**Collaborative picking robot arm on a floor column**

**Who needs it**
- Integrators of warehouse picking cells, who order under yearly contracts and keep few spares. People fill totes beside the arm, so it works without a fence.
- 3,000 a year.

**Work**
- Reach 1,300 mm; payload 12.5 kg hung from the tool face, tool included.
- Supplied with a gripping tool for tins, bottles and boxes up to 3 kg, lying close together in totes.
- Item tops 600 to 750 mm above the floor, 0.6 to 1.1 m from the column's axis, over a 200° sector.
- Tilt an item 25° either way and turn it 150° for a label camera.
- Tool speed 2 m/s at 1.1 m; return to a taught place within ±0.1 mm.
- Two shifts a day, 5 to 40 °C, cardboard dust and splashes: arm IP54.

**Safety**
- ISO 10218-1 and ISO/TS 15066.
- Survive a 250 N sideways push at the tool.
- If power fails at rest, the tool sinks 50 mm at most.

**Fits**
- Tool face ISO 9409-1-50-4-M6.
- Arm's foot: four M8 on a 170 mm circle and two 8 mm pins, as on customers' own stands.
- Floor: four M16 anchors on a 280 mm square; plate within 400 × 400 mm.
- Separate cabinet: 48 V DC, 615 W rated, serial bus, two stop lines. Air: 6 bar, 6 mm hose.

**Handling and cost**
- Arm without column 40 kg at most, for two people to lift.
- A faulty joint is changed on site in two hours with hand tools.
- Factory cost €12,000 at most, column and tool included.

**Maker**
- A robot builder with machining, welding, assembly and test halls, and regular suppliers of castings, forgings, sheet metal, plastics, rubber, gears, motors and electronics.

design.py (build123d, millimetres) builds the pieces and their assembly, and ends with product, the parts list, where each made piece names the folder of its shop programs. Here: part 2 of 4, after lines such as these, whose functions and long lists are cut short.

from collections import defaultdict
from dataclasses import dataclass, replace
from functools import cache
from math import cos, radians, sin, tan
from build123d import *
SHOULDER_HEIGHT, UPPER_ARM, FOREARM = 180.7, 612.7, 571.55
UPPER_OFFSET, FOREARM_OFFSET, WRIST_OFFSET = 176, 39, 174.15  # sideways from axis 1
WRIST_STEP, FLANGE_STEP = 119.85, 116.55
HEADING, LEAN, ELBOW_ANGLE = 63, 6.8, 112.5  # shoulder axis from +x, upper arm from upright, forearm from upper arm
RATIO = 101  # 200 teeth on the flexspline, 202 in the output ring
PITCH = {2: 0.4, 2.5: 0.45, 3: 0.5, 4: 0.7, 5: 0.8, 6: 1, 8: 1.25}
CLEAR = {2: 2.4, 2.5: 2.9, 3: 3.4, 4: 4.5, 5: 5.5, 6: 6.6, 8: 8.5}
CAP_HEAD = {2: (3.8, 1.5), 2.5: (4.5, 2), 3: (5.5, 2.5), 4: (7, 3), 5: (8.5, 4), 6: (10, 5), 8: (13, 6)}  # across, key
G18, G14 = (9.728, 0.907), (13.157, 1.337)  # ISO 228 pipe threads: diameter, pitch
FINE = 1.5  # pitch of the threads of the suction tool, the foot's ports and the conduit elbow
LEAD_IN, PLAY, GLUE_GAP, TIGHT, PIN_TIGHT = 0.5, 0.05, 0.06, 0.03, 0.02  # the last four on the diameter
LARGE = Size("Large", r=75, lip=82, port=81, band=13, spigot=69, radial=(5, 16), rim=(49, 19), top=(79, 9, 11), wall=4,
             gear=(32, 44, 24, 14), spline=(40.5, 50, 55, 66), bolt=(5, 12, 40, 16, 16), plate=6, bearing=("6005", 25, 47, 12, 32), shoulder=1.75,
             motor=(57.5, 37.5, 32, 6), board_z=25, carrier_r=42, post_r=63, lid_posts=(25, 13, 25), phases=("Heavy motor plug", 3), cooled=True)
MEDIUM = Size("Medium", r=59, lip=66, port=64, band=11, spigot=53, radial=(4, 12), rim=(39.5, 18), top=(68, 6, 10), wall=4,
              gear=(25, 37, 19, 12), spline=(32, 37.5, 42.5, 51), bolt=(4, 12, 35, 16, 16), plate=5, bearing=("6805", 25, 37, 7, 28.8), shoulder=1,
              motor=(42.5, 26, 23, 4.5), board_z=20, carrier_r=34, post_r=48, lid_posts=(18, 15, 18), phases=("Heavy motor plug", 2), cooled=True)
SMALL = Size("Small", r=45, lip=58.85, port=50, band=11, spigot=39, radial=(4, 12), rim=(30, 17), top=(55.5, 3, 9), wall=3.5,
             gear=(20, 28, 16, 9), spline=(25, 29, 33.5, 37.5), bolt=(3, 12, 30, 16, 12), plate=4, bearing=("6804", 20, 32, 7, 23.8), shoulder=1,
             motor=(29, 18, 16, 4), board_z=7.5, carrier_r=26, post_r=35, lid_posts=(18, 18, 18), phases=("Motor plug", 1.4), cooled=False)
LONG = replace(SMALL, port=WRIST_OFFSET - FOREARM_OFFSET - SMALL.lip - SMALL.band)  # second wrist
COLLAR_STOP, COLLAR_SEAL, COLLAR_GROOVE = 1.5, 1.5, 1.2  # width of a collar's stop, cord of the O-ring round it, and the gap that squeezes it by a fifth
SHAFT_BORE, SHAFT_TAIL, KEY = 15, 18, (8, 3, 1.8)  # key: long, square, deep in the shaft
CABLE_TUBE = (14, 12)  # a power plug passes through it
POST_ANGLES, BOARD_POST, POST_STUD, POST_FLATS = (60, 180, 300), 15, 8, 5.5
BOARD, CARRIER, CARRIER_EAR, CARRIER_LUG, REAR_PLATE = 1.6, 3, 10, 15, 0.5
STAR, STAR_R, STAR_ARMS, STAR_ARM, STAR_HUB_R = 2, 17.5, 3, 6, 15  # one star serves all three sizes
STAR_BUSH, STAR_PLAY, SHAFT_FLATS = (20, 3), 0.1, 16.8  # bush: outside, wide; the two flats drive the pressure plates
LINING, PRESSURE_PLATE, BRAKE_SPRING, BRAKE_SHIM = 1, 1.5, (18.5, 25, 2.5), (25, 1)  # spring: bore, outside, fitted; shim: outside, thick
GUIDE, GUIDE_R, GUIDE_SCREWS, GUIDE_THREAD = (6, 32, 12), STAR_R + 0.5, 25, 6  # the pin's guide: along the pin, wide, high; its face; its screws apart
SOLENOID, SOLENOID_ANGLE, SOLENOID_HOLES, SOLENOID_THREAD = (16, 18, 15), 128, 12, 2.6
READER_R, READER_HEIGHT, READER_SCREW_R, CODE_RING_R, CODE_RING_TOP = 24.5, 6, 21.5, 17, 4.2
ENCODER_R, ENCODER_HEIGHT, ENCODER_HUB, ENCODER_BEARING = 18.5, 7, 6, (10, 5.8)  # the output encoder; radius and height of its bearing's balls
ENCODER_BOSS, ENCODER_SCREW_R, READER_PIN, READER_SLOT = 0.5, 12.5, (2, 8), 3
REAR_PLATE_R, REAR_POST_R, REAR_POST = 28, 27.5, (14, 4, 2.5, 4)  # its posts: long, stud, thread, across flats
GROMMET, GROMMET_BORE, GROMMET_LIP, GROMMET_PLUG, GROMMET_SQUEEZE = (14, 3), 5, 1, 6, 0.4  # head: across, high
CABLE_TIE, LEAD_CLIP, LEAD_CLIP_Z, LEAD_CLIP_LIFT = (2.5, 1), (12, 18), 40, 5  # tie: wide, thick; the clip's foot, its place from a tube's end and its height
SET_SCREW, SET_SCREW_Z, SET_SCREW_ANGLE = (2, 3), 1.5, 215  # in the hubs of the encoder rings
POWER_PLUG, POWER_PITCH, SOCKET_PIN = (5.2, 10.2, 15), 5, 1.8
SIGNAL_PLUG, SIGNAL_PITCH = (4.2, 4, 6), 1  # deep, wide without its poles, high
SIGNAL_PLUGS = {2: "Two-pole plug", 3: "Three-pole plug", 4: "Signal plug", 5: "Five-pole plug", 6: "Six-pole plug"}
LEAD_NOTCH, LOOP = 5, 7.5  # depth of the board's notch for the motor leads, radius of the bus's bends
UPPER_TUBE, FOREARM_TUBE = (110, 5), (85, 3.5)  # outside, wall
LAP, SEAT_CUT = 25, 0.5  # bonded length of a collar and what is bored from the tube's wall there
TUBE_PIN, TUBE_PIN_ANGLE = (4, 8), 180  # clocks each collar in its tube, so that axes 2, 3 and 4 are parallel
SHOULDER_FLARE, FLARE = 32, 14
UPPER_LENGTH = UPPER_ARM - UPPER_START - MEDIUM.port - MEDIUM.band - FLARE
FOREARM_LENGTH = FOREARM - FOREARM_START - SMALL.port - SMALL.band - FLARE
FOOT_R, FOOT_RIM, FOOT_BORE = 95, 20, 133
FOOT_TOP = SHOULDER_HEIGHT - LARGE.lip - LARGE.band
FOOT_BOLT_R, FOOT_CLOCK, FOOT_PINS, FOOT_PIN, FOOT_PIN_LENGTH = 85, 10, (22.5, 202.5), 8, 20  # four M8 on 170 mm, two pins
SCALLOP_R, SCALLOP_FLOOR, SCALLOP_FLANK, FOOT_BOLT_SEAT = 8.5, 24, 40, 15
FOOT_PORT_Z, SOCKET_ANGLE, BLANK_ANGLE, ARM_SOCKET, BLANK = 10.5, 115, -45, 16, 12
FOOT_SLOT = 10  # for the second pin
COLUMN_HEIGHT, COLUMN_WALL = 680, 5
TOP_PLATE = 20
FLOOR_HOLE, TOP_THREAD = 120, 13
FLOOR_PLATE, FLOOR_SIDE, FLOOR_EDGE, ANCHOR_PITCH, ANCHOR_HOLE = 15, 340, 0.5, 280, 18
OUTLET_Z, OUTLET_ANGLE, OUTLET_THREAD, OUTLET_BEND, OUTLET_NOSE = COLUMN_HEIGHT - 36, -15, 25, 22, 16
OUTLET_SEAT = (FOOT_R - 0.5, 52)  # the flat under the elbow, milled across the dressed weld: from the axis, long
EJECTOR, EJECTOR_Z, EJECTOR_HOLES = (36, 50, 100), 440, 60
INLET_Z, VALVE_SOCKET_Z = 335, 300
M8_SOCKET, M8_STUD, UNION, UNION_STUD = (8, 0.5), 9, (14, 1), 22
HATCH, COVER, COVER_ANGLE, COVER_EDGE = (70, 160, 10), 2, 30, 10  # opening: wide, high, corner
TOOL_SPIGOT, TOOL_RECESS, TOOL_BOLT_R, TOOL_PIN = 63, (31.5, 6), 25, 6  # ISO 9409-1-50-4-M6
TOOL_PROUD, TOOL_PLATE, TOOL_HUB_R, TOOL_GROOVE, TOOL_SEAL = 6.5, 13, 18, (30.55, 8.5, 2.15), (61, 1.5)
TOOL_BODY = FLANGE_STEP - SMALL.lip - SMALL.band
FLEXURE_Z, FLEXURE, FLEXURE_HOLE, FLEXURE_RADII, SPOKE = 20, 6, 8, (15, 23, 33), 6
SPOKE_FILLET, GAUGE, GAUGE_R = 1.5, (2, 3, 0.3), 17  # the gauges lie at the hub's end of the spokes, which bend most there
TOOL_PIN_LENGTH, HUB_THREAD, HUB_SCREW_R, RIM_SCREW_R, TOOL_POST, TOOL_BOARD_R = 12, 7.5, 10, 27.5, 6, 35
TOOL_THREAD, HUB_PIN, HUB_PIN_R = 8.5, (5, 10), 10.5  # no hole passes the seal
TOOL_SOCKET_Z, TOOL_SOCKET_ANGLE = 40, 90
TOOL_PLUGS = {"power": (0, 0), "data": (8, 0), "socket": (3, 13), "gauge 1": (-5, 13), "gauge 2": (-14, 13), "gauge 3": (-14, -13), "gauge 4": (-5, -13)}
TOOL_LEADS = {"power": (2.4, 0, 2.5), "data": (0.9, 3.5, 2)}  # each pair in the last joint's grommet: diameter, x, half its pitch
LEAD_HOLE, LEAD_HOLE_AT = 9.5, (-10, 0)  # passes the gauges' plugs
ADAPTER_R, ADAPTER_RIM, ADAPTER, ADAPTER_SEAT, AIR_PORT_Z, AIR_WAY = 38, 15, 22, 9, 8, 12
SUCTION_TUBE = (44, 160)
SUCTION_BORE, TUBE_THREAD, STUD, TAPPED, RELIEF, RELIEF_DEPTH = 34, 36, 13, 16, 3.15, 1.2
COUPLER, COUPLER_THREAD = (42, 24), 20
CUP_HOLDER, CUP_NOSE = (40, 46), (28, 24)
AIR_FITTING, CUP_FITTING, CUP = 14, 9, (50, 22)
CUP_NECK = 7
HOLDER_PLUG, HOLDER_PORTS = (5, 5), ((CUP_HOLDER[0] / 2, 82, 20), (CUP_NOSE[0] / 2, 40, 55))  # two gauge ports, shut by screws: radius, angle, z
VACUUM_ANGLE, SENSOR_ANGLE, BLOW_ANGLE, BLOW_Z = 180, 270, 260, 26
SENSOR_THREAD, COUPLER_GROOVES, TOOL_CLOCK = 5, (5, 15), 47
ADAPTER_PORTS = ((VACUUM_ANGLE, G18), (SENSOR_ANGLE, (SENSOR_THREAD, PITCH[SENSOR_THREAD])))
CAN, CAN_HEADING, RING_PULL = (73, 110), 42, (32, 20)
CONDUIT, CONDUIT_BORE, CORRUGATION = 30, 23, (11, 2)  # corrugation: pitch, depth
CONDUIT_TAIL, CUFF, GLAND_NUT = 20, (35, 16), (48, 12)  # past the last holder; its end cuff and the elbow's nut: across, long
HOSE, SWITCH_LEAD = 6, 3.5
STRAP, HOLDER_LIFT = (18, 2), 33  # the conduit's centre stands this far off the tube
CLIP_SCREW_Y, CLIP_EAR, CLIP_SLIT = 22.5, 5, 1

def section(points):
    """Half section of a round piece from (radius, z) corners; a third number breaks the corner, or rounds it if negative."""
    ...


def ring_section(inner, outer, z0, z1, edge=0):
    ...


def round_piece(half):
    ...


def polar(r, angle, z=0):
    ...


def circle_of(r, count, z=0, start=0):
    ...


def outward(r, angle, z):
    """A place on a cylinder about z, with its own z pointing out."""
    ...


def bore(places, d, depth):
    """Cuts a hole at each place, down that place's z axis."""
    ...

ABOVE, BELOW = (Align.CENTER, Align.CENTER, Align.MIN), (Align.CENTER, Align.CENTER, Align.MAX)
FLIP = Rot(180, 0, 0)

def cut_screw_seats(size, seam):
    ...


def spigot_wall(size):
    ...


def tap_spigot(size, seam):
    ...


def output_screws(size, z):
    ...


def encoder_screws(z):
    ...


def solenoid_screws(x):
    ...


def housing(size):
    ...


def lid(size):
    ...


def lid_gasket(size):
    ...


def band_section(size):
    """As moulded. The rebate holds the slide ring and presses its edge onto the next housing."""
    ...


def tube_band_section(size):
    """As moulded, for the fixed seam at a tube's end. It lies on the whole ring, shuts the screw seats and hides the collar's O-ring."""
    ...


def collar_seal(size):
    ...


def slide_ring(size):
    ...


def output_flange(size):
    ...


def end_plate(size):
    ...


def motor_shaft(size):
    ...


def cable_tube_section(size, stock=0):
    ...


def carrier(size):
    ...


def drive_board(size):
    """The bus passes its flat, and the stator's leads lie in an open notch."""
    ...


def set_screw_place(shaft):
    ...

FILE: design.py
def make_front_grommet():
    # Pushed into the mouth of the output flange; its slit is left out
    hole, seat, outer = GROMMET_BORE / 2, (CABLE_TUBE[1] + GROMMET_SQUEEZE) / 2, GROMMET[0] / 2
    return round_piece(section([(hole, -GROMMET[1], -1.5), (outer, -GROMMET[1]), (outer, 0), (seat, 0), (seat, GROMMET_PLUG, 1), (hole, GROMMET_PLUG, -1.5)]))


def make_tool_grommet():
    # The last joint's front grommet has a hole for each lead, as they run straight on into the tool board's plugs; its slits are left out
    seat, outer = (CABLE_TUBE[1] + GROMMET_SQUEEZE) / 2, GROMMET[0] / 2
    with BuildPart() as grommet:
        revolve(section([(0, -GROMMET[1]), (outer, -GROMMET[1]), (outer, 0), (seat, 0), (seat, GROMMET_PLUG, 1), (0, GROMMET_PLUG)]), Axis.Z)
        for d, x, y in TOOL_LEADS.values():
            bore([(x, y, GROMMET_PLUG), (x, -y, GROMMET_PLUG)], d, GROMMET_PLUG + GROMMET[1])
    return grommet.part


def make_cable_tie():
    """Drawn tight round a grommet's head, which it squeezes onto the leads."""
    r, (wide, thick) = GROMMET[0] / 2 - GROMMET_SQUEEZE, CABLE_TIE
    with BuildPart() as tie:
        revolve(ring_section(r, r + thick, 0, wide), Axis.Z)
        with Locations((-r - thick - 1, 0)):
            Box(3, 4, wide + 1, align=ABOVE)
    return tie.part


def make_lead_clip():
    """Round the leads, which run along z; its taped foot follows the bore of an arm's tube."""
    r = FOREARM_TUBE[0] / 2 - FOREARM_TUBE[1]
    with BuildPart() as clip:
        with BuildSketch():
            with Locations((LEAD_CLIP_LIFT, 0)):
                Rectangle(4, LEAD_CLIP[0])
            with Locations((LEAD_CLIP_LIFT - r, 0)):
                Circle(r, mode=Mode.INTERSECT)
        extrude(amount=LEAD_CLIP[1] / 2, both=True)
        revolve(ring_section(GROMMET_BORE / 2, GROMMET_BORE / 2 + 1.2, -3, 3), Axis.Z)
    return clip.part


def post(length, stud=POST_STUD, d=3, flats=POST_FLATS):
    with BuildPart() as standoff:
        with BuildSketch():
            RegularPolygon(flats / 2, 6, major_radius=False, rotation=30)
        extrude(amount=length)
        Cylinder(d / 2, stud, align=BELOW)
        bore([(0, 0, length)], d, min(8, length - 1))
    return standoff.part


def plug(sizes):
    # A keyed plug and its socket are one piece; only the socket is soldered, and the plug pulls out
    with BuildPart() as pair:
        Box(*sizes, align=ABOVE)
        chamfer(pair.edges().filter_by(Axis.Z).group_by(Axis.Y)[-1], 1.2)
    return pair.part


def signal_plug(poles):
    deep, ends, high = SIGNAL_PLUG
    return plug((deep, ends + poles * SIGNAL_PITCH, high))


# ================================================================ arm tubes
def collar_section(size, tube, flare):
    """From the mating ring's shoulder: spigot, stop with the O-ring's rebate round it, flare down to the tube, and the bonded lap inside it."""
    spigot, inner, foot = size.spigot - PLAY / 2, size.spigot - spigot_wall(size), size.band + flare
    outer, lap = tube[0] / 2, tube[0] / 2 - tube[1] + SEAT_CUT - GLUE_GAP
    slope, stop, groove = min(1.6 * (size.r - outer), flare - 10), size.spigot + COLLAR_STOP, size.ring_end + COLLAR_GROOVE
    inside = [(lap - 3, foot + LAP), (lap - 3, size.band + slope + 2), (inner, size.band)] if abs(lap - 3 - inner) > 1 else [(inner, foot + LAP)]
    return section([(inner, 0.5), (spigot, 0.5, LEAD_IN), (spigot, size.ring_end), (stop, size.ring_end), (stop, groove), (size.r, groove, 0.3),
                    (size.r, size.band + 4, -4), (outer, size.band + 4 + slope, -8), (outer, foot), (lap, foot), (lap, foot + LAP, 1), *inside])


def tube_pin(tube, z):
    return outward(tube[0] / 2, TUBE_PIN_ANGLE, z)


def tube_pins(tube, length):
    return [tube_pin(tube, z) for z in (LAP / 2, length - LAP / 2)]


def collar(size, tube, flare):
    with BuildPart() as end:
        revolve(collar_section(size, tube, flare), Axis.Z)
        tap_spigot(size, Pos())
        bore([tube_pin(tube, size.band + flare + LAP / 2)], TUBE_PIN[0] + PIN_TIGHT, TUBE_PIN[1] + 2)
    return end.part


def arm_tube_section(tube, length):
    outer, inner = tube[0] / 2, tube[0] / 2 - tube[1]
    seat = inner + SEAT_CUT
    return section([(seat, 0, LEAD_IN), (outer, 0), (outer, length), (seat, length, LEAD_IN), (seat, length - LAP - 1), (inner, length - LAP - 2), (inner, LAP + 2), (seat, LAP + 1)])


def arm_tube(tube, length):
    with BuildPart() as arm:
        revolve(arm_tube_section(tube, length), Axis.Z)
        bore(tube_pins(tube, length), TUBE_PIN[0] - PIN_TIGHT, TUBE_PIN[1])
    return arm.part


# ================================================================ foot and column
def foot_section():
    end = FOOT_TOP + LARGE.ring_end
    return section([(FOOT_BORE / 2, 0, 1), (FOOT_R, 0, LEAD_IN), (FOOT_R, FOOT_RIM), (LARGE.r, FOOT_TOP), (LARGE.ring, FOOT_TOP), (LARGE.ring, end),
                    (LARGE.spigot, end, LEAD_IN), (LARGE.spigot, FOOT_TOP - 1), (FOOT_BORE / 2, FOOT_TOP - 1)])


def foot_pins(z):
    return [polar(FOOT_BOLT_R, angle, z) for angle in FOOT_PINS]


def make_foot():
    with BuildPart() as foot:
        revolve(foot_section(), Axis.Z)
        cut_screw_seats(LARGE, Pos(0, 0, FOOT_TOP))
        tip = Vector(FOOT_BOLT_R - SCALLOP_R / sin(radians(SCALLOP_FLANK)), 0)
        with BuildSketch(mode=Mode.PRIVATE) as scallop:
            Polygon(tip, tip + polar(50, -SCALLOP_FLANK), tip + polar(50, SCALLOP_FLANK), align=None)
            fillet(scallop.vertices().sort_by(Axis.X)[0], SCALLOP_R)
        with BuildSketch(Plane.XY.offset(SCALLOP_FLOOR)):
            with PolarLocations(0, 4):
                add(scallop.sketch)
        extrude(amount=FOOT_TOP, mode=Mode.SUBTRACT)
        bore(circle_of(FOOT_BOLT_R, 4, SCALLOP_FLOOR), CAP_HEAD[8][0] + 1, SCALLOP_FLOOR - FOOT_BOLT_SEAT)
        bore(circle_of(FOOT_BOLT_R, 4, SCALLOP_FLOOR), CLEAR[8], SCALLOP_FLOOR)
        bore([Pos(foot_pins(0)[0]) * FLIP], FOOT_PIN + TIGHT, FOOT_PIN_LENGTH / 2 + 1)
        with BuildSketch():
            with PolarLocations(FOOT_BOLT_R, 1, FOOT_PINS[1]):
                SlotOverall(FOOT_SLOT, FOOT_PIN + PLAY)
        extrude(amount=FOOT_PIN_LENGTH / 2 + 1, mode=Mode.SUBTRACT)
        bore([outward(FOOT_R, SOCKET_ANGLE, FOOT_PORT_Z)], ARM_SOCKET, 32)
        bore([outward(FOOT_R, BLANK_ANGLE, FOOT_PORT_Z)], BLANK, 32)
    return foot.part


COLUMN_PORTS = ((OUTLET_ANGLE, OUTLET_Z, OUTLET_THREAD, FINE), (90, INLET_Z, *UNION), (90, VALVE_SOCKET_Z, *M8_SOCKET))  # angle, height, thread, pitch
HATCH_PLANE = Plane((0, FOOT_R, EJECTOR_Z), x_dir=(-1, 0, 0), z_dir=(0, 1, 0))
EJECTOR_SCREWS = [Pos(0, way * EJECTOR_HOLES / 2, COVER) for way in (-1, 1)]
COVER_SCREWS = [outward(FOOT_R + COVER, 90 + side * COVER_ANGLE, EJECTOR_Z + way * HATCH[1] / 2) for side in (-1, 1) for way in (-1, 1)]
COVER_FLAT = FOOT_R * tan(radians(COVER_ANGLE / 2))  # from a line of touch to a bend


def cut_outlet_seat(frame):
    with Locations(frame * outward(OUTLET_SEAT[0], OUTLET_ANGLE, OUTLET_Z)):
        Box(OUTLET_SEAT[1], OUTLET_SEAT[1], COLUMN_WALL, align=ABOVE, mode=Mode.SUBTRACT)


def make_column_tube():
    with BuildPart() as tube:
        revolve(ring_section(FOOT_R - COLUMN_WALL, FOOT_R, FLOOR_PLATE, COLUMN_HEIGHT - TOP_PLATE), Axis.Z)
        for angle, z, d, pitch in COLUMN_PORTS:
            bore([outward(FOOT_R + 1, angle, z)], d, 2 * COLUMN_WALL)
        cut_outlet_seat(Pos())
        bore(COVER_SCREWS, 4, COVER + 2 * COLUMN_WALL)
        with BuildSketch(HATCH_PLANE):
            RectangleRounded(*HATCH)
        extrude(amount=-4 * COLUMN_WALL, mode=Mode.SUBTRACT)
    return tube.part


def make_hatch_cover():
    # Carries the ejector, whose exhaust leaves by the gaps under the two bends
    tip = Vector(COVER_FLAT, 0) + polar(COVER_FLAT + COVER_EDGE, -COVER_ANGLE)
    rim = tip + polar(COVER, 90 - COVER_ANGLE)
    side = [(COVER_FLAT, 0, -COVER), (tip.X, tip.Y), (rim.X, rim.Y), (COVER_FLAT * (1 + COVER / FOOT_R), COVER, -2 * COVER)]
    with BuildPart() as cover:
        extrude(section(side + [(-x, *rest) for x, *rest in reversed(side)]), amount=HATCH[1] / 2 + COVER_EDGE, both=True)
        bore(EJECTOR_SCREWS + [HATCH_PLANE.location.inverse() * p for p in COVER_SCREWS], CLEAR[4], COVER)
    return cover.part


def make_column_top():
    with BuildPart() as plate:
        revolve(ring_section(0, FOOT_R, -TOP_PLATE, 0), Axis.Z)
        cut_outlet_seat(FOOT.inverse())
        bore(circle_of(FOOT_BOLT_R, 4), 8, TOP_THREAD)
        bore(foot_pins(0), FOOT_PIN - TIGHT, FOOT_PIN_LENGTH / 2 + 1)
    return plate.part


def make_floor_plate():
    with BuildPart() as plate:
        with BuildSketch():
            RectangleRounded(FLOOR_SIDE, FLOOR_SIDE, 30)
            with GridLocations(ANCHOR_PITCH, ANCHOR_PITCH, 2, 2):
                Circle(ANCHOR_HOLE / 2, mode=Mode.SUBTRACT)
        extrude(amount=FLOOR_PLATE)
        chamfer(plate.edges().group_by(Axis.Z)[-1], FLOOR_EDGE)
        bore([(0, 0, FLOOR_PLATE)], FLOOR_HOLE, FLOOR_PLATE)
    return plate.part


# ================================================================ tool flange with its force sensor
def sensor_housing_section():
    end, front, inner, seat = TOOL_BODY + SMALL.ring_end, TOOL_SPIGOT / 2 + 0.25, FLEXURE_RADII[1], FLEXURE_RADII[2] + PLAY / 2
    return section([(front, TOOL_PROUD, LEAD_IN), (SMALL.r, TOOL_PROUD, -2), (SMALL.r, TOOL_BODY), (SMALL.ring, TOOL_BODY), (SMALL.ring, end), (SMALL.spigot, end, LEAD_IN),
                    (SMALL.spigot, FLEXURE_Z + 3), (seat, FLEXURE_Z + 3, LEAD_IN), (seat, FLEXURE_Z), (inner, FLEXURE_Z), (inner, TOOL_PLATE + 1), (front, TOOL_PLATE + 1)])


def rim_screws(z):
    return circle_of(RIM_SCREW_R, 6, z, 30)


def hub_screws(z):
    return circle_of(HUB_SCREW_R, 4, z, 45)


def hub_pins(z):
    return circle_of(HUB_PIN_R, 2, z)


def tool_posts(z):
    return circle_of(RIM_SCREW_R, 3, z, 60)


def tool_bolts(z):
    return circle_of(TOOL_BOLT_R, 4, z, 45)


def make_sensor_housing():
    with BuildPart() as cup:
        revolve(sensor_housing_section(), Axis.Z)
        cut_screw_seats(SMALL, Pos(0, 0, TOOL_BODY))
        bore(rim_screws(FLEXURE_Z), 4, FLEXURE_Z - TOOL_PLATE)
        bore([outward(SMALL.r, TOOL_SOCKET_ANGLE, TOOL_SOCKET_Z)], M8_SOCKET[0], 8)
    return cup.part


def flexure_section():
    return section([(FLEXURE_HOLE / 2, 0), (FLEXURE_RADII[2], 0, LEAD_IN), (FLEXURE_RADII[2], FLEXURE, LEAD_IN), (FLEXURE_HOLE / 2, FLEXURE)])


def flexure_windows(corner=SPOKE_FILLET):
    hub, inner, outer = FLEXURE_RADII
    with BuildSketch() as windows:
        Circle(inner)
        Circle(hub, mode=Mode.SUBTRACT)
        with PolarLocations(0, 2, angular_range=180):
            Rectangle(2 * outer, SPOKE, mode=Mode.SUBTRACT)
        fillet(windows.vertices(), corner)
    return windows.sketch


def make_flexure():
    """Hub and rim, joined by four spokes with a gauge on each face. Opposite gauges make a half bridge: eight signals for the six loads."""
    with BuildPart() as wheel:
        revolve(flexure_section(), Axis.Z)
        extrude(flexure_windows(), amount=FLEXURE, mode=Mode.SUBTRACT)
        bore(rim_screws(FLEXURE) + hub_screws(FLEXURE), CLEAR[4], FLEXURE)
        bore(tool_posts(FLEXURE), 3, FLEXURE)
        bore(hub_pins(FLEXURE), HUB_PIN[0] + TIGHT, FLEXURE)
    return wheel.part


def make_strain_gauge():
    with BuildPart() as gauge:
        Box(*GAUGE, align=ABOVE)
    return gauge.part


def tool_plate_section():
    r, recess = TOOL_SPIGOT / 2 - 0.01, TOOL_RECESS[0] / 2
    return section([(recess, 0, LEAD_IN), (r, 0, LEAD_IN), (r, TOOL_PLATE, LEAD_IN), (TOOL_HUB_R, TOOL_PLATE), (TOOL_HUB_R, FLEXURE_Z - 3), (FLEXURE_RADII[0], FLEXURE_Z),
                    (0, FLEXURE_Z), (0, TOOL_RECESS[1]), (recess, TOOL_RECESS[1])])


def make_tool_plate():
    root, z, wide = TOOL_GROOVE
    with BuildPart() as plate:
        revolve(tool_plate_section(), Axis.Z)
        revolve(ring_section(root, TOOL_SPIGOT, z, z + wide), Axis.Z, mode=Mode.SUBTRACT)
        bore(tool_bolts(TOOL_THREAD), 6, TOOL_THREAD)
        bore([Pos(TOOL_BOLT_R, 0, 0) * FLIP], TOOL_PIN + 0.01, TOOL_PIN_LENGTH / 2 + 1)
        bore(hub_pins(FLEXURE_Z), HUB_PIN[0] - TIGHT, HUB_PIN[1] / 2 + 1)
        bore(hub_screws(FLEXURE_Z), 4, HUB_THREAD)
    return plate.part


def make_tool_board():
    with BuildPart() as board:
        with BuildSketch():
            Circle(TOOL_BOARD_R)
            with Locations(LEAD_HOLE_AT):
                Circle(LEAD_HOLE / 2, mode=Mode.SUBTRACT)
            with Locations(*tool_posts(0)):
                Circle(1.6, mode=Mode.SUBTRACT)
            with Locations(TOOL_PLUGS["power"]), GridLocations(0, POWER_PITCH, 1, 2):
                Circle(SOCKET_PIN / 2, mode=Mode.SUBTRACT)
        extrude(amount=BOARD)
    return board.part


# ================================================================ suction tool; its threads go together with sealant
def adapter_section():
    pilot, stud = (TOOL_RECESS[0] - PLAY) / 2, TUBE_THREAD / 2
    return section([(0, -5), (pilot, -5, LEAD_IN), (pilot, 0), (ADAPTER_R, 0, 1), (ADAPTER_R, ADAPTER_RIM), (ADAPTER_R - 6, ADAPTER), (stud, ADAPTER), (stud, ADAPTER + STUD, 1.2), (0, ADAPTER + STUD)])


def thread_relief(d, z):
    return ring_section(d / 2 - RELIEF_DEPTH, d / 2 + 1, z, z + RELIEF)


def make_tool_adapter():
    with BuildPart() as adapter:
        revolve(adapter_section(), Axis.Z)
        revolve(thread_relief(TUBE_THREAD, ADAPTER), Axis.Z, mode=Mode.SUBTRACT)
        bore([(0, 0, ADAPTER + STUD)], AIR_WAY, ADAPTER + STUD - 2)
        bore(tool_bolts(ADAPTER), CLEAR[6], ADAPTER)
        bore(tool_bolts(ADAPTER), CAP_HEAD[6][0] + 1, ADAPTER - ADAPTER_SEAT)
        bore([Pos(TOOL_BOLT_R, 0, 0) * FLIP], TOOL_PIN - TIGHT, TOOL_PIN_LENGTH / 2 + 1)
        for angle, (d, pitch) in ADAPTER_PORTS:
            bore([outward(ADAPTER_R, angle, AIR_PORT_Z)], d, 9)
            bore([outward(ADAPTER_R, angle, AIR_PORT_Z)], round(d - pitch, 1), ADAPTER_R - 2)
    return adapter.part


def suction_tube_section():
    outer, inner, end = SUCTION_TUBE[0] / 2, (TUBE_THREAD - FINE) / 2, SUCTION_TUBE[1]
    return section([(inner, 0, LEAD_IN), (outer, 0, LEAD_IN), (outer, end, LEAD_IN), (inner, end, LEAD_IN), (inner, end - TAPPED - 3), (SUCTION_BORE / 2, end - TAPPED - 4),
                    (SUCTION_BORE / 2, TAPPED + 4), (inner, TAPPED + 3)])


def make_suction_tube():
    with BuildPart() as tube:
        revolve(suction_tube_section(), Axis.Z)
        bore([(0, 0, TAPPED), (0, 0, SUCTION_TUBE[1])], TUBE_THREAD, TAPPED)
        bore([outward(SUCTION_TUBE[0] / 2, BLOW_ANGLE, BLOW_Z)], G18[0], 8)
    return tube.part


def coupler_section():
    r, stud, inner = COUPLER[0] / 2, TUBE_THREAD / 2, (COUPLER_THREAD - FINE) / 2
    return section([(inner, -STUD), (stud, -STUD, 1.2), (stud, 0), (r, 0, LEAD_IN), (r, COUPLER[1], LEAD_IN), (inner, COUPLER[1])])


def make_coupler():
    with BuildPart() as ring:
        revolve(coupler_section(), Axis.Z)
        revolve(thread_relief(TUBE_THREAD, -RELIEF), Axis.Z, mode=Mode.SUBTRACT)
        for z in COUPLER_GROOVES:
            revolve(thread_relief(COUPLER[0], z), Axis.Z, mode=Mode.SUBTRACT)
        bore([(0, 0, COUPLER[1])], COUPLER_THREAD, TAPPED)
    return ring.part


HOLDER_END = CUP_HOLDER[1] + CUP_NOSE[1]


def cup_holder_section():
    r, nose, stud, inner = CUP_HOLDER[0] / 2, CUP_NOSE[0] / 2, COUPLER_THREAD / 2, round(G14[0] - G14[1], 1) / 2
    return section([(inner, -STUD), (stud, -STUD, 1.2), (stud, 0), (r, 0, LEAD_IN), (r, CUP_HOLDER[1], -3), (nose, CUP_HOLDER[1] + 8, -3), (nose, HOLDER_END, 1), (inner, HOLDER_END)])


def make_cup_holder():
    with BuildPart() as holder:
        revolve(cup_holder_section(), Axis.Z)
        revolve(thread_relief(COUPLER_THREAD, -RELIEF), Axis.Z, mode=Mode.SUBTRACT)
        bore([(0, 0, HOLDER_END)], G14[0], 11)
        for r, angle, z in HOLDER_PORTS:
            bore([outward(r + 2, angle, z)], HOLDER_PLUG[0], r)
    return holder.part


def fitting(thread, stud, flats, body, length, way=0):
    """Anything that screws into a wall: threaded stud below z = 0, hexagon and round body above."""
    with BuildPart() as part:
        with BuildSketch():
            RegularPolygon(flats / 2, 6, major_radius=False)
        extrude(amount=length / 2)
        revolve(section([(0, -stud), (thread / 2, -stud, LEAD_IN), (thread / 2, 0.5), (body / 2 + 0.001, 0.6), (body / 2 + 0.001, length, LEAD_IN), (0, length)]), Axis.Z)
        if way:
            bore([(0, 0, length)], way, length + stud)
    return part.part


def make_blanking_plug():
    return round_piece(section([(0, -8), (BLANK / 2, -8, LEAD_IN), (BLANK / 2, 0), (8, 0), (8, 2, -1), (0, 2)]))


def make_cup_fitting():
    head = CUP_FITTING + CUP_NECK
    with BuildPart() as nipple:
        add(fitting(G14[0], 8, 19, 10, 2 * CUP_FITTING, 6))
        revolve(section([(4, head), (5.8, head), (5.8, head + 0.8), (4, head + 2)]), Axis.Z)
    return nipple.part


def make_suction_cup():
    """Bellows cup of one and a half folds; its lip lies all round on the can, whose axis is along x."""
    r, high = CUP[0] / 2, CUP[1]
    with BuildPart() as cup:
        revolve(section([(4.6, 0), (10, 0), (10, 7), (r - 6, 11, -1), (11, 15, -1), (r - 2, high - 1.5), (r, high + 11), (r - 1.2, high + 11), (r - 3.3, high - 0.3), (8, 15.3),
                         (r - 10, 11.2), (8, 8.5), (8, CUP_NECK), (4.6, CUP_NECK)]), Axis.Z)
        with Locations((0, 0, high + CAN[0] / 2)):
            Cylinder(CAN[0] / 2, CAN[1], rotation=(0, 90, 0), mode=Mode.SUBTRACT)
    return cup.part


def make_can():
    r, half = CAN[0] / 2, CAN[1] / 2
    end = [(r, half - 3), (r + 1, half - 3), (r + 1, half, -0.8), (r - 1.5, half), (r - 2, half - 4), (0, half - 4)]
    with BuildPart() as can:
        revolve(section([(p[0], -p[1], *p[2:]) for p in reversed(end)] + end), Axis.Z)
        with BuildSketch(Plane.XY.offset(4 - half)):
            with Locations((RING_PULL[0] / 2 - 2, 0)):
                SlotOverall(*RING_PULL)
            with Locations((RING_PULL[1] / 2 - 2, 0)):
                Circle(RING_PULL[1] / 2 - 3, mode=Mode.SUBTRACT)
        extrude(amount=-1.5)
    return can.part


# ================================================================ conduit and air supply
def conduit(length):
    pitch, depth = CORRUGATION
    r, ribs = CONDUIT / 2, int(length / pitch)
    step = length / ribs
    waves = [(r - down, (k + part) * step) for k in range(ribs) for down, part in ((0, 0.3), (depth, 0.5), (0, 0.7))]
    return round_piece(section([(CONDUIT_BORE / 2, 0), (r, 0), *waves, (r, length), (CONDUIT_BORE / 2, length)]))

def strap_outline(r):
    """Round the tube, and over the floor of the saddle's slot."""
    touch = polar(r, 25)
    with BuildSketch() as outline:
        with BuildLine():
            ThreePointArc(touch, (-r, 0), (touch.X, -touch.Y))
            FilletPolyline(touch, (r / cos(radians(25)), 0), (touch.X, -touch.Y), radius=r / 2)
        make_face()
    return outline.face()


def strap(tube):
    r, (wide, thick) = tube[0] / 2, STRAP
    with BuildPart() as loop:
        extrude(strap_outline(r + thick), amount=wide / 2, both=True)
        with PolarLocations(r + thick, 1, -60):
            Box(5, 18, wide + 3)  # buckle
        extrude(strap_outline(r), amount=wide, both=True, mode=Mode.SUBTRACT)
    return loop.part


def clip_screws(x):
    return [Pos(0, way * CLIP_SCREW_Y, 0) * outward(x, 0, 0) for way in (-1, 1)]


def conduit_saddle(tube):
    r = tube[0] / 2
    with BuildPart() as saddle:
        with BuildSketch():
            with Locations((r + 1, 0)):
                RectangleRounded(16, 36, 3)
            with Locations((r + 12, 0)):
                Rectangle(12, 18)
            with Locations((r + HOLDER_LIFT, 0)):
                Circle(CONDUIT / 2 + 4)
                RectangleRounded(20, 2 * CLIP_SCREW_Y + 9, 2)
                Circle(CONDUIT / 2, mode=Mode.SUBTRACT)
                Rectangle(40, 80, align=(Align.MIN, Align.CENTER), mode=Mode.SUBTRACT)
            Circle(r, mode=Mode.SUBTRACT)
        extrude(amount=STRAP[0] / 2 + 2, both=True)
        add(strap(tube), mode=Mode.SUBTRACT)
        bore(clip_screws(r + HOLDER_LIFT), 3, 10)
    return saddle.part


def make_conduit_cap():
    with BuildPart() as cap:
        with BuildSketch():
            Circle(CONDUIT / 2 + 4)
            RectangleRounded(2 * CLIP_EAR, 2 * CLIP_SCREW_Y + 9, 1)
            Circle(CONDUIT / 2, mode=Mode.SUBTRACT)
            with Locations((CLIP_SLIT, 0)):
                Rectangle(40, 80, align=(Align.MAX, Align.CENTER), mode=Mode.SUBTRACT)
        extrude(amount=STRAP[0] / 2, both=True)
        bore(clip_screws(CLIP_EAR), CLEAR[3], CLIP_EAR)
    return cap.part


def make_conduit_elbow():
    """Screws into the column along x, and turns the conduit toward -y."""
    with BuildPart() as elbow:
        with BuildLine():
            FilletPolyline((0, 0), (OUTLET_BEND + 1, 0), (OUTLET_BEND + 1, -OUTLET_BEND - OUTLET_NOSE), radius=OUTLET_BEND)
        with BuildSketch(Plane.YZ):
            Circle(CONDUIT / 2 + 6)
            Circle(CONDUIT / 2 + 0.5, mode=Mode.SUBTRACT)
        sweep()
        with Locations(outward(0, 0, 0)):
            Cylinder(CONDUIT / 2 + 9, 0.9, align=ABOVE)
            Cylinder(OUTLET_THREAD / 2, 9, align=BELOW)
        bore([outward(1, 0, 0)], OUTLET_THREAD - 5, 10)
        with Locations(Pos(OUTLET_BEND + 1, -OUTLET_BEND - OUTLET_NOSE) * Rot(-90, 0, 0)):
            add(round_piece(ring_section(CONDUIT / 2 + 3, GLAND_NUT[0] / 2, 0, GLAND_NUT[1], 1)))
    return elbow.part


def make_conduit_cuff():
    """Pushed over the conduit's end; its round lip keeps the hoses off the cut edge."""
    inner, outer, lip = CONDUIT / 2 - 0.3, CUFF[0] / 2, CONDUIT_BORE / 2 - 1
    return round_piece(section([(inner, 3 - CUFF[1]), (outer, 3 - CUFF[1]), (outer, 3, -1.5), (lip, 3, -1.2), (lip, 0), (inner, 0)]))


def make_hose_tie():
    """Round the two hoses, which lie side by side along x, and the switch's lead between them."""
    wide, thick = CABLE_TIE
    with BuildSketch() as bundle:
        with Locations((0, SWITCH_LEAD / 3)):
            RectangleRounded(2 * HOSE, HOSE + 2 * SWITCH_LEAD / 3, HOSE / 2)
    with BuildPart() as tie:
        extrude(offset(bundle.sketch, thick, mode=Mode.PRIVATE), amount=wide / 2, both=True)
        with Locations((0, -HOSE / 2 - 2)):
            Box(4, 3, wide + 1)
        extrude(bundle.sketch, amount=wide, both=True, mode=Mode.SUBTRACT)
    return tie.part


def make_ejector():
    wide, deep, high = EJECTOR
    with BuildPart() as unit:
        Box(wide, high, deep, align=BELOW)
        bore(EJECTOR_SCREWS, 4, COVER + 10)
    return unit.part


# ================================================================ standard parts
@cache
def screw(standard, d, length):
    across, key = CAP_HEAD[d]
    head, key = {"ISO4762": ([(d / 2, 0), (across / 2, 0), (across / 2, d, d / 10), (0, d)], key),
                 "ISO7380": ([(d / 2, 0), (0.95 * d, 0), (0.95 * d, 0.08 * d), (0.6 * d, 0.55 * d, -0.4 * d), (0, 0.55 * d)], 0.6 * d),
                 "ISO4026": ([(d / 2, 0), (0, 0)], 0.45 * d),
                 "ISO10642": ([(d / 2, -0.62 * d), (1.12 * d, 0), (0, 0)], 0.6 * d)}[standard]
    with BuildPart() as part:
        revolve(section([(0, -length), (d / 2, -length, d / 10), *head]), Axis.Z)
        with BuildSketch(Plane.XY.offset(head[-1][1])):
            RegularPolygon(key / 2, 6, major_radius=False)
        extrude(amount=-0.45 * d, mode=Mode.SUBTRACT)
    return part.part


def dowel(d, length):
    return round_piece(section([(0, 0), (d / 2, 0, d / 10), (d / 2, length, d / 10), (0, length)]))


def o_ring(inside, cord):
    with BuildPart() as ring:
        Torus((inside + cord) / 2, cord / 2)
    return ring.part


# ================================================================ the made pieces in their sizes
def make_large_housing():
    return housing(LARGE)


def make_medium_housing():
    return housing(MEDIUM)


def make_small_housing():
    return housing(SMALL)


def make_long_housing():
    return housing(LONG)


def make_large_lid():
    return lid(LARGE)


def make_medium_lid():
    return lid(MEDIUM)


def make_small_lid():
    return lid(SMALL)


def make_large_lid_gasket():
    return lid_gasket(LARGE)


def make_medium_lid_gasket():
    return lid_gasket(MEDIUM)


def make_small_lid_gasket():
    return lid_gasket(SMALL)


def make_large_band():
    return round_piece(band_section(LARGE))


def make_medium_band():
    return round_piece(band_section(MEDIUM))


def make_small_band():
    return round_piece(band_section(SMALL))


def make_large_tube_band():
    return round_piece(tube_band_section(LARGE))


def make_medium_tube_band():
    return round_piece(tube_band_section(MEDIUM))


def make_small_tube_band():
    return round_piece(tube_band_section(SMALL))


def make_large_slide_ring():
    return slide_ring(LARGE)


def make_medium_slide_ring():
    return slide_ring(MEDIUM)


def make_small_slide_ring():
    return slide_ring(SMALL)


def make_large_output_flange():
    return output_flange(LARGE)


def make_medium_output_flange():
    return output_flange(MEDIUM)


def make_small_output_flange():
    return output_flange(SMALL)


def make_large_end_plate():
    return end_plate(LARGE)


def make_medium_end_plate():
    return end_plate(MEDIUM)


def make_small_end_plate():
    return end_plate(SMALL)


def make_large_motor_shaft():
    return motor_shaft(LARGE)


def make_medium_motor_shaft():
    return motor_shaft(MEDIUM)


def make_small_motor_shaft():
    return motor_shaft(SMALL)


def make_large_cable_tube():
    return round_piece(cable_tube_section(LARGE))


def make_medium_cable_tube():
    return round_piece(cable_tube_section(MEDIUM))


def make_small_cable_tube():
    return round_piece(cable_tube_section(SMALL))


def make_large_carrier():
    return carrier(LARGE)


def make_medium_carrier():
    return carrier(MEDIUM)


def make_small_carrier():
    return carrier(SMALL)


def make_large_drive_board():
    return drive_board(LARGE)


def make_medium_drive_board():
    return drive_board(MEDIUM)


def make_small_drive_board():
    return drive_board(SMALL)


def make_shoulder_collar():
    return collar(LARGE, UPPER_TUBE, SHOULDER_FLARE)


def make_elbow_collar():
    return collar(MEDIUM, UPPER_TUBE, FLARE)


def make_forearm_collar():
    return collar(SMALL, FOREARM_TUBE, FLARE)


def make_upper_tube():
    return arm_tube(UPPER_TUBE, UPPER_LENGTH)


def make_forearm_tube():
    return arm_tube(FOREARM_TUBE, FOREARM_LENGTH)


# ================================================================ bill of pieces
PIECES = {}
GREY, BLUE, BRIGHT, WHITE, BLACK = "#8a8785 paint", "#1470bd plastic", "aluminium", "#ecece8 paint", "#1d1d1f anodised aluminium"
WROUGHT = "aluminium 6061-T6"


def made(name, material, finish, **more):
    PIECES[name] = {"folder": name.lower().replace(" ", "_"), "material": material, "finish": finish, **more}


def bought(name, what, grams=None, finish="steel", **more):
    PIECES[name] = {"bought": what, **({"grams": grams, "finish": finish} if grams else {}), **more}


def thread(male, d, start, end, pitch=None):
    return {"male": male, "d": d, "pitch": pitch or PITCH[d], "from": list(start), "to": list(end)}


def axial(male, d, z0, z1, pitch=None):
    return thread(male, d, (0, 0, z0), (0, 0, z1), pitch)


CATALOGUE = {  # grams of flexspline, outer ring, output ring, cam, stator, rotor and shaft bearing; N of the wave spring; N m at which the brake slips
    LARGE: (160, 1040, 1340, 380, 1100, 760, 80, 300, 3.8),
    MEDIUM: (100, 480, 580, 170, 520, 240, 22, 180, 1.75),
    SMALL: (65, 190, 260, 90, 210, 80, 18, 100, 0.7),
}
# At the joints the brakes slip at 384, 177 and 71 N m, within a tenth: over the rated 330, 150 and 56, and under the gears' peaks.
# Each clutch is run in, and set to its torque by the thickness of the shim under its spring; 0.1 mm of wear costs 7% of the spring's force.
# Without power, 550 N at 0.7 m from the base or shoulder pushes the arm aside.
MOTORS = {"Large": (5.4, 0.23, 24), "Medium": (2.3, 0.155, 16), "Small": (0.7, 0.155, 7)}  # rated N m, N m per A, the drive's peak A; 40 V of back EMF at full speed
# Shut in its housing, the large motor's rotor of 74 x 32 gives 4.4 N m for long, at 16 kPa: 333 N m at the joint.
EFFICIENCY, LINING_FRICTION = 0.75, 0.35
for size, (g_hat, g_race, g_ring, g_cam, g_stator, g_rotor, g_bearing, preload, slip) in CATALOGUE.items():
    n = size.name
    made(f"{n} housing", "aluminium A380", GREY)
    made(f"{n} lid", "PC-ABS", BLUE)
    made(f"{n} lid gasket", "foam", "black rubber")
    made(f"{n} band", "rubber NBR", "black rubber")
    made(f"{n} tube band", "rubber NBR", "black rubber")
    made(f"{n} slide ring", "PTFE", "white plastic", flexible=True)
    made(f"{n} output flange", "aluminium 7075-T6", BRIGHT)
    made(f"{n} end plate", WROUGHT, BRIGHT)
    made(f"{n} motor shaft", "alloy steel 42CrMo4", "steel")
    made(f"{n} cable tube", WROUGHT, BLACK)
    made(f"{n} carrier", "aluminium 5052-H32", BRIGHT)
    made(f"{n} drive board", "FR4", "green plastic")
    # The stock unit of size 20 is as wide as the wrist itself, so the gear's maker supplies its teeth in a slimmer ring
    gear = (f"strain wave reducer size {size.gear[0]}, hat type with crossed roller bearing and seal, {RATIO}:1, "
            f"{'special slim ' * (size is SMALL)}outer ring {2 * size.gear_r:g} mm with holes on {2 * size.spline[3]:g} mm")
    bought(f"{n} flexspline", gear, g_hat)
    bought(f"{n} roller bearing ring", gear, g_race)
    bought(f"{n} toothed ring", gear, g_ring, threads=[thread(False, size.bolt[0], p, p + (0, 0, 11)) for p in output_screws(size, size.gear_front)])
    bought(f"{n} wave generator", gear, g_cam)
    bought(f"{n} grease seal", gear, 3, "black rubber", material="rubber NBR")
    motor = f"frameless servo motor {2 * size.motor[0]:g} x {size.motor[2]}, 48 V, {MOTORS[n][0]} N m rated, {MOTORS[n][1]} N m per A, with a 10k thermistor in the winding"
    bought(f"{n} stator", motor, g_stator, "copper")
    bought(f"{n} rotor", motor, g_rotor, "blackened steel")
    bearing = "deep groove ball bearing {}-2RS with two contact seals, {} x {} x {}".format(*size.bearing)  # they shut the grease room at both ends of the shaft
    bought(f"{n} bearing inner ring", bearing, round(0.4 * g_bearing))
    bought(f"{n} bearing outer ring", bearing, round(0.6 * g_bearing))
    bought(f"{n} wave spring", f"nested wave spring for a {size.bearing[2]} mm bore, 3 mm free, {preload} N at 1.5 mm", 2, material="spring steel")  # more than the cam's thrust
    clamp = round(1000 * slip / (LINING_FRICTION * (STAR_HUB_R + STAR_BUSH[0] / 2)), -1)  # two linings at their mean radius
    bought(f"{n} brake spring", "nested wave spring {} x {}, {layers} x 0.3 strip, 4 mm free, {force:g} N at {} mm".format(*BRAKE_SPRING, layers=round(clamp / 70), force=clamp),
           0.5, material="spring steel", flexible=True)
    bought(f"{n} collar seal", "ORING {}x{}".format(*collar_seal(size)))
made("Long housing", "aluminium A380", GREY)
made("Elbow bend", "aluminium A356", GREY)
made("Rear plate", "stainless spring steel 301", "stainless steel")
for n in ("Brake star", "Pressure plate", "Pin guide"):
    made(n, "steel C45", "blackened steel")
for n in ("Foot", "Shoulder collar", "Elbow collar", "Forearm collar", "Upper tube", "Forearm tube", "Sensor housing", "Tool plate"):
    made(n, WROUGHT, BRIGHT)
for n in ("Floor plate", "Column tube", "Column top", "Hatch cover"):
    made(n, "mild steel S235", WHITE)
made("Flexure", "aluminium 7075-T6", BRIGHT)
made("Tool board", "FR4", "green plastic")
made("Tool adapter", WROUGHT, BLACK, threads=[axial(True, TUBE_THREAD, ADAPTER + RELIEF, ADAPTER + STUD, FINE)])
made("Suction tube", WROUGHT, BLACK, threads=[axial(False, TUBE_THREAD, 0, TAPPED, FINE), axial(False, TUBE_THREAD, SUCTION_TUBE[1], SUCTION_TUBE[1] - TAPPED, FINE)])
made("Coupler", WROUGHT, BRIGHT, threads=[axial(True, TUBE_THREAD, -RELIEF, -STUD, FINE), axial(False, COUPLER_THREAD, COUPLER[1], COUPLER[1] - TAPPED, FINE)])
made("Cup holder", WROUGHT, "#15508c anodised aluminium", threads=[axial(True, COUPLER_THREAD, -RELIEF, -STUD, FINE)])

bought("Key", "parallel key DIN 6885 A 3x3x8", 0.5)
bought("Thrust washer", "hardened shim ring DIN 988 18 x 25 x 1, picked from 0.7 to 1.3", 1.8)
bought("Star bush", "dry-running bronze bush 18 x 20 x 3", 1.5, "bronze", material="phosphor bronze")
bought("Brake lining", f"organic friction washer 30 x 20.5 x 1 for torque limiters, friction {LINING_FRICTION}, 2 MPa", 0.7, "dark brown plastic", material="phenolic laminate")
bought("Circlip", "circlip DIN 471 18 x 1.2", 1.1, "blackened steel", material="spring steel", flexible=True)
bought("Heat pad", "soft thermal gap pad 22 x 5 x 2, 6 W/mK, insulating, self-adhesive", 0.7, "grey rubber", material="silicone")
# 610 ampere-turns pull the 7 mm armature over its whole gap with 1.4 N on a flat pole, and nearly twice that on the coned one; the cone is left out
BRAKES = {True: ("Solenoid", "Brake pin", "Stop washer"), False: ("Wrist solenoid", "Wrist brake pin", "Wrist stop washer")}
for release, (frame_name, pin_name, washer_name) in BRAKES.items():
    what = ("pull solenoid 16 x 18 x 15, 12 V, 15 ohm, 9.6 W pulling in and 0.6 W holding, 2.5 mm stroke, coned pole, 1.8 N at full stroke when hot, "
            "return spring 0.8 to 1.3 N, plunger with a hardened 5 mm pin and a captive non-magnetic stop" + ", with a release knob" * release)
    bought(frame_name, what, 24, threads=[thread(False, 2, p.position, p.position + (SOLENOID_THREAD, 0, 0)) for p in solenoid_screws(GUIDE[0])])
    bought(pin_name, what, 4 if release else 3.6)
    bought(washer_name, what, 0.08, "brass", material="brass C260")
ENCODER = "absolute magnetic hollow-shaft encoder 37 x 14 with its own preloaded ball bearing, 20 bit, 3.3 V, SSI"
bought("Output encoder case", ENCODER, 10, "dark grey plastic", material=WROUGHT,
       threads=[thread(False, 2, a, b) for a, b in zip(encoder_screws(ENCODER_HEIGHT + ENCODER_BOSS), encoder_screws(CODE_RING_TOP + 0.4))])
for n, shaft, what in (("Motor", SHAFT_TAIL, "absolute magnetic encoder ring 34 x 18 with hub, 17 bit"), ("Output", CABLE_TUBE[0], ENCODER)):
    bought(f"{n} encoder ring", what, 10, "black plastic", material="stainless steel 430",
           threads=[thread(False, SET_SCREW[0], set_screw_place(shaft).position, polar(shaft / 2, SET_SCREW_ANGLE, SET_SCREW_Z))])
bought("Encoder reader", "absolute encoder read head in a 49 mm ring, 3.3 V, SSI", 9, "dark grey plastic", material=WROUGHT)
bought("Rear grommet", "slit rubber grommet for a 12 mm hole in 0.5 mm sheet, 5 mm bore", 0.6, "black rubber", material="rubber NBR")
bought("Front grommet", "slit rubber plug grommet for a 12 mm hole, 5 mm bore", 1.2, "black rubber", material="rubber NBR")
bought("Tool grommet", "slit rubber plug grommet for a 12 mm hole, pierced for four leads", 1.3, "black rubber", material="rubber NBR")
bought("Cable tie", "cable tie 2.5 x 100", 0.2, "black plastic", material="PA6", flexible=True)
bought("Lead clip", "self-adhesive locking cable clip for a 5 mm bundle", 0.6, "black plastic", material="PA6")
bought("Rear post", "hexagon standoff M2.5 x 14, male and female", 1.4, threads=[axial(True, REAR_POST[2], 0, -REAR_POST[1]), axial(False, REAR_POST[2], REAR_POST[0], REAR_POST[0] - 8)])
for length, stud in ((TOOL_POST, 5), (13, POST_STUD), (15, POST_STUD), (18, POST_STUD), (25, POST_STUD)):
    bought(f"Post {length}", f"hexagon standoff M3 x {length}, male and female", round(0.2 * length, 1), threads=[axial(True, 3, 0, -stud), axial(False, 3, length, length - min(8, length - 1))])
bought("Power plug", "XT30 keyed plug and board socket, 2 poles, 15 A, 30 A peak", 2, "yellow plastic")
bought("Motor plug", "MR30 keyed plug and board socket, 3 poles, 15 A, 30 A peak", 2, "yellow plastic")
bought("Heavy motor plug", "MR60 keyed plug and board socket, 3 poles, 30 A, 60 A peak", 8, "yellow plastic")
for poles, n in SIGNAL_PLUGS.items():
    bought(n, f"JST SH keyed plug and board socket, {poles} poles, 1 A", round(0.1 + 0.05 * poles, 2), "white plastic")
# Screws and posts go in with medium thread locker, but for the lid screws; sockets and fittings with thread sealant.
SCREWS = {"Cap screw": ("ISO4762", ((2, 3), (2.5, 5), (2.5, 10), (3, 6), (3, 12), (3, 30), (4, 12), (4, 16), (4, 35), (5, 16), (5, 40), (6, 16), (8, 25))),
          "Button screw": ("ISO7380", ((4, 8), (5, 10))), "Countersunk screw": ("ISO10642", ((2, 8), (3, 8), (4, 10), (5, 12))), "Set screw": ("ISO4026", (SET_SCREW,))}
for n, (standard, sizes) in SCREWS.items():
    for d, length in sizes:
        bought(f"{n} M{d}x{length}", f"{standard} M{d}x{length}")
bought("Lid screw", "sealing socket cap screw M3 x 6, with a captive rubber ring under its head", 0.7, "stainless steel", threads=[axial(True, 3, 0, -6)])
bought("Port screw", "hexagon socket screw plug M5 x 5", 0.5, "stainless steel", threads=[axial(True, HOLDER_PLUG[0], 0, -HOLDER_PLUG[1])])
bought("Reader pin", "ISO2338 2x8")
bought("Gear pin", "ISO2338 3x12")
bought("Tube pin", "ISO2338 4x8")
bought("Hub pin", "ISO2338 5x10")
bought("Foot pin", "ISO2338 8x20")
bought("Tool pin", "ISO2338 6x12")
bought("Tool seal", "ORING {}x{}".format(*TOOL_SEAL))
bought("Strain gauge", "silicon strain gauge on a 2 x 3 backing, 1 kohm, in matched pairs", 0.02, "copper")
bought("Arm socket", "M16 hybrid panel socket, 48 V 30 A, RS-485 and two stop lines", 25, threads=[axial(True, ARM_SOCKET, 0, -10, FINE)])
bought("Blanking plug", "blanking plug M12 x 1.5", 1.5, "black plastic", threads=[axial(True, BLANK, 0, -8, FINE)])
bought("M8 socket", "M8 panel socket, 8 pins, 24 V 1.5 A", 5, threads=[axial(True, M8_SOCKET[0], 0, -M8_STUD, M8_SOCKET[1])])
bought("Air inlet", "push-in bulkhead union M14 x 1 for 6 mm tube at both ends", 20, threads=[axial(True, UNION[0], 0, -UNION_STUD, UNION[1])])
bought("Air fitting", "push-in fitting G1/8 for 6 mm tube", 10, threads=[axial(True, G18[0], 0, -5, G18[1])])
bought("Vacuum switch", "vacuum switch M5, 24 V", 6, "black plastic", threads=[axial(True, SENSOR_THREAD, 0, -5)])
bought("Cup fitting", "suction cup nipple G1/4", 10, BRIGHT, threads=[axial(True, G14[0], 0, -8, G14[1])])
bought("Suction cup", "bellows suction cup 50 mm, polyurethane", 9, "#1470bd rubber", material="TPU")  # 110 N at 0.8 bar of vacuum, for items of 3 kg
bought("Can", "full tin can 73 x 110", 450, "chrome", prop=True)
bought("Ejector", "compact vacuum ejector with suction and blow-off valves and filter, 24 V 3 W, 6 bar", 280, "dark grey plastic", material=WROUGHT,
       threads=[thread(False, 4, (p * Pos(0, 0, -COVER)).position, (p * Pos(0, 0, -COVER - 10)).position) for p in EJECTOR_SCREWS])
bought("Conduit elbow", "swivel conduit elbow M25 x 1.5 with gland nut, NW 23", 25, "#77797c plastic", material="PA6", threads=[thread(True, OUTLET_THREAD, (0, 0, 0), (-9, 0, 0), FINE)])
for n, grams, tube in (("Upper", 45, UPPER_TUBE), ("Forearm", 52, FOREARM_TUBE)):
    bought(f"{n} conduit", f"corrugated conduit NW 23, {n.lower()} length", grams, "black plastic", material="PA6")
    bought(f"{n} strap", f"hook-and-loop strap 18 mm with buckle, for a tube of {tube[0]} mm", 12, "black fabric", material="fabric")
    bought(f"{n} conduit saddle", f"conduit holder NW 23 with M3 inserts, for a tube of {tube[0]} mm", 20, "black plastic", material="PA6",
           threads=[thread(False, 3, p.position, p.position - (10, 0, 0)) for p in clip_screws(tube[0] / 2 + HOLDER_LIFT)])
bought("Conduit cuff", "rubber end cuff for conduit NW 23", 6, "black rubber", material="rubber EPDM")
bought("Hose tie", "cable tie 2.5 x 100", 0.2, "black plastic", material="PA6", flexible=True)
bought("Conduit cap", "cap for a conduit holder NW 23", 6, "black plastic", material="PA6")

# ================================================================ where everything stands, and how it gets there
PLACES, BODIES = defaultdict(list), {"frame": []}
JOINS, JOINTS, COUPLES, STOPS, DRIVES, CABLES, ORDER = [], [], [], [], [], [], []


def put(piece, body, *places):
    """Enters copies of a piece on a body and gives their names."""
    names = [f"{piece}-{len(PLACES[piece]) + k + 1}" for k in range(len(places))]
    PLACES[piece] += places
    BODIES.setdefault(body, []).extend(names)
    return names


def at(frame, *point):
    return (frame * Pos(Vector(*point))).position


def way(frame, *direction):
    return (at(frame, *direction) - frame.position).normalized()


def step(names, direction=None, travel=150):
    return {"put": names, **({"from": list(direction), "travel": travel} if direction is not None else {})}


def group(name, steps, direction, travel=150):
    return [{"group": name, "steps": steps}, step(["@" + name], direction, travel)]


def join(names, other, how):
    JOINS.extend([name, other[0], how] for name in names)


def tied(grommet, body, foot):
    """The step that draws a cable tie round a grommet's head."""
    tie = put("Cable tie", body, foot * Pos(0, 0, (GROMMET[1] - CABLE_TIE[0]) / 2))
    join(tie, grommet, "tie")
    return {"put": tie, "in_place": "tied"}


def spot(body, frame, point, direction):
    return body, at(frame, point), way(frame, direction)


def arch(body, frame, start, end, high=LOOP):
    """A lead's turn, up from one point and down to another."""
    return [spot(body, frame, start, UP), spot(body, frame, (start + end) / 2 + UP * high, end - start), spot(body, frame, end, DOWN)]


def backward(route):
    return [(body, point, -direction) for body, point, direction in reversed(route)]


def cable(d, finish, route):
    CABLES.append({"d": d, "finish": finish, "through": [[body, list(point), list(direction)] for body, point, direction in route]})


UP, DOWN = Vector(0, 0, 1), Vector(0, 0, -1)
SIDE, AHEAD = polar(1, HEADING), polar(1, HEADING + 90)


def in_arm_plane(angle):
    return UP * cos(radians(angle)) + AHEAD * sin(radians(angle))


def frame_at(origin, x, z):
    return Plane(origin, x_dir=x, z_dir=z).location


UPPER_WAY, FOREARM_WAY = in_arm_plane(LEAN), in_arm_plane(LEAN + ELBOW_ANGLE)
FOOT = Pos(0, 0, COLUMN_HEIGHT) * Rot(0, 0, FOOT_CLOCK)
BASE = frame_at(UP * (COLUMN_HEIGHT + SHOULDER_HEIGHT), SIDE, UP)
SHOULDER = frame_at(BASE.position + SIDE * UPPER_OFFSET, UPPER_WAY, SIDE)
ELBOW = frame_at(SHOULDER.position + UPPER_WAY * UPPER_ARM, -UPPER_WAY, SIDE)
BEND = frame_at(ELBOW.position - SIDE * (UPPER_OFFSET - FOREARM_OFFSET), FOREARM_WAY, -SIDE)
WRIST_1 = frame_at(BEND.position + FOREARM_WAY * FOREARM, -FOREARM_WAY, -SIDE)
WRIST_2 = frame_at(WRIST_1.position + SIDE * (WRIST_OFFSET - FOREARM_OFFSET), -SIDE, -AHEAD)
WRIST_3 = frame_at(WRIST_2.position + AHEAD * WRIST_STEP, -AHEAD, UP)
FLANGE = WRIST_3 * Pos(0, 0, -FLANGE_STEP) * Rot(0, 0, TOOL_CLOCK)
TOOL = FLANGE * FLIP
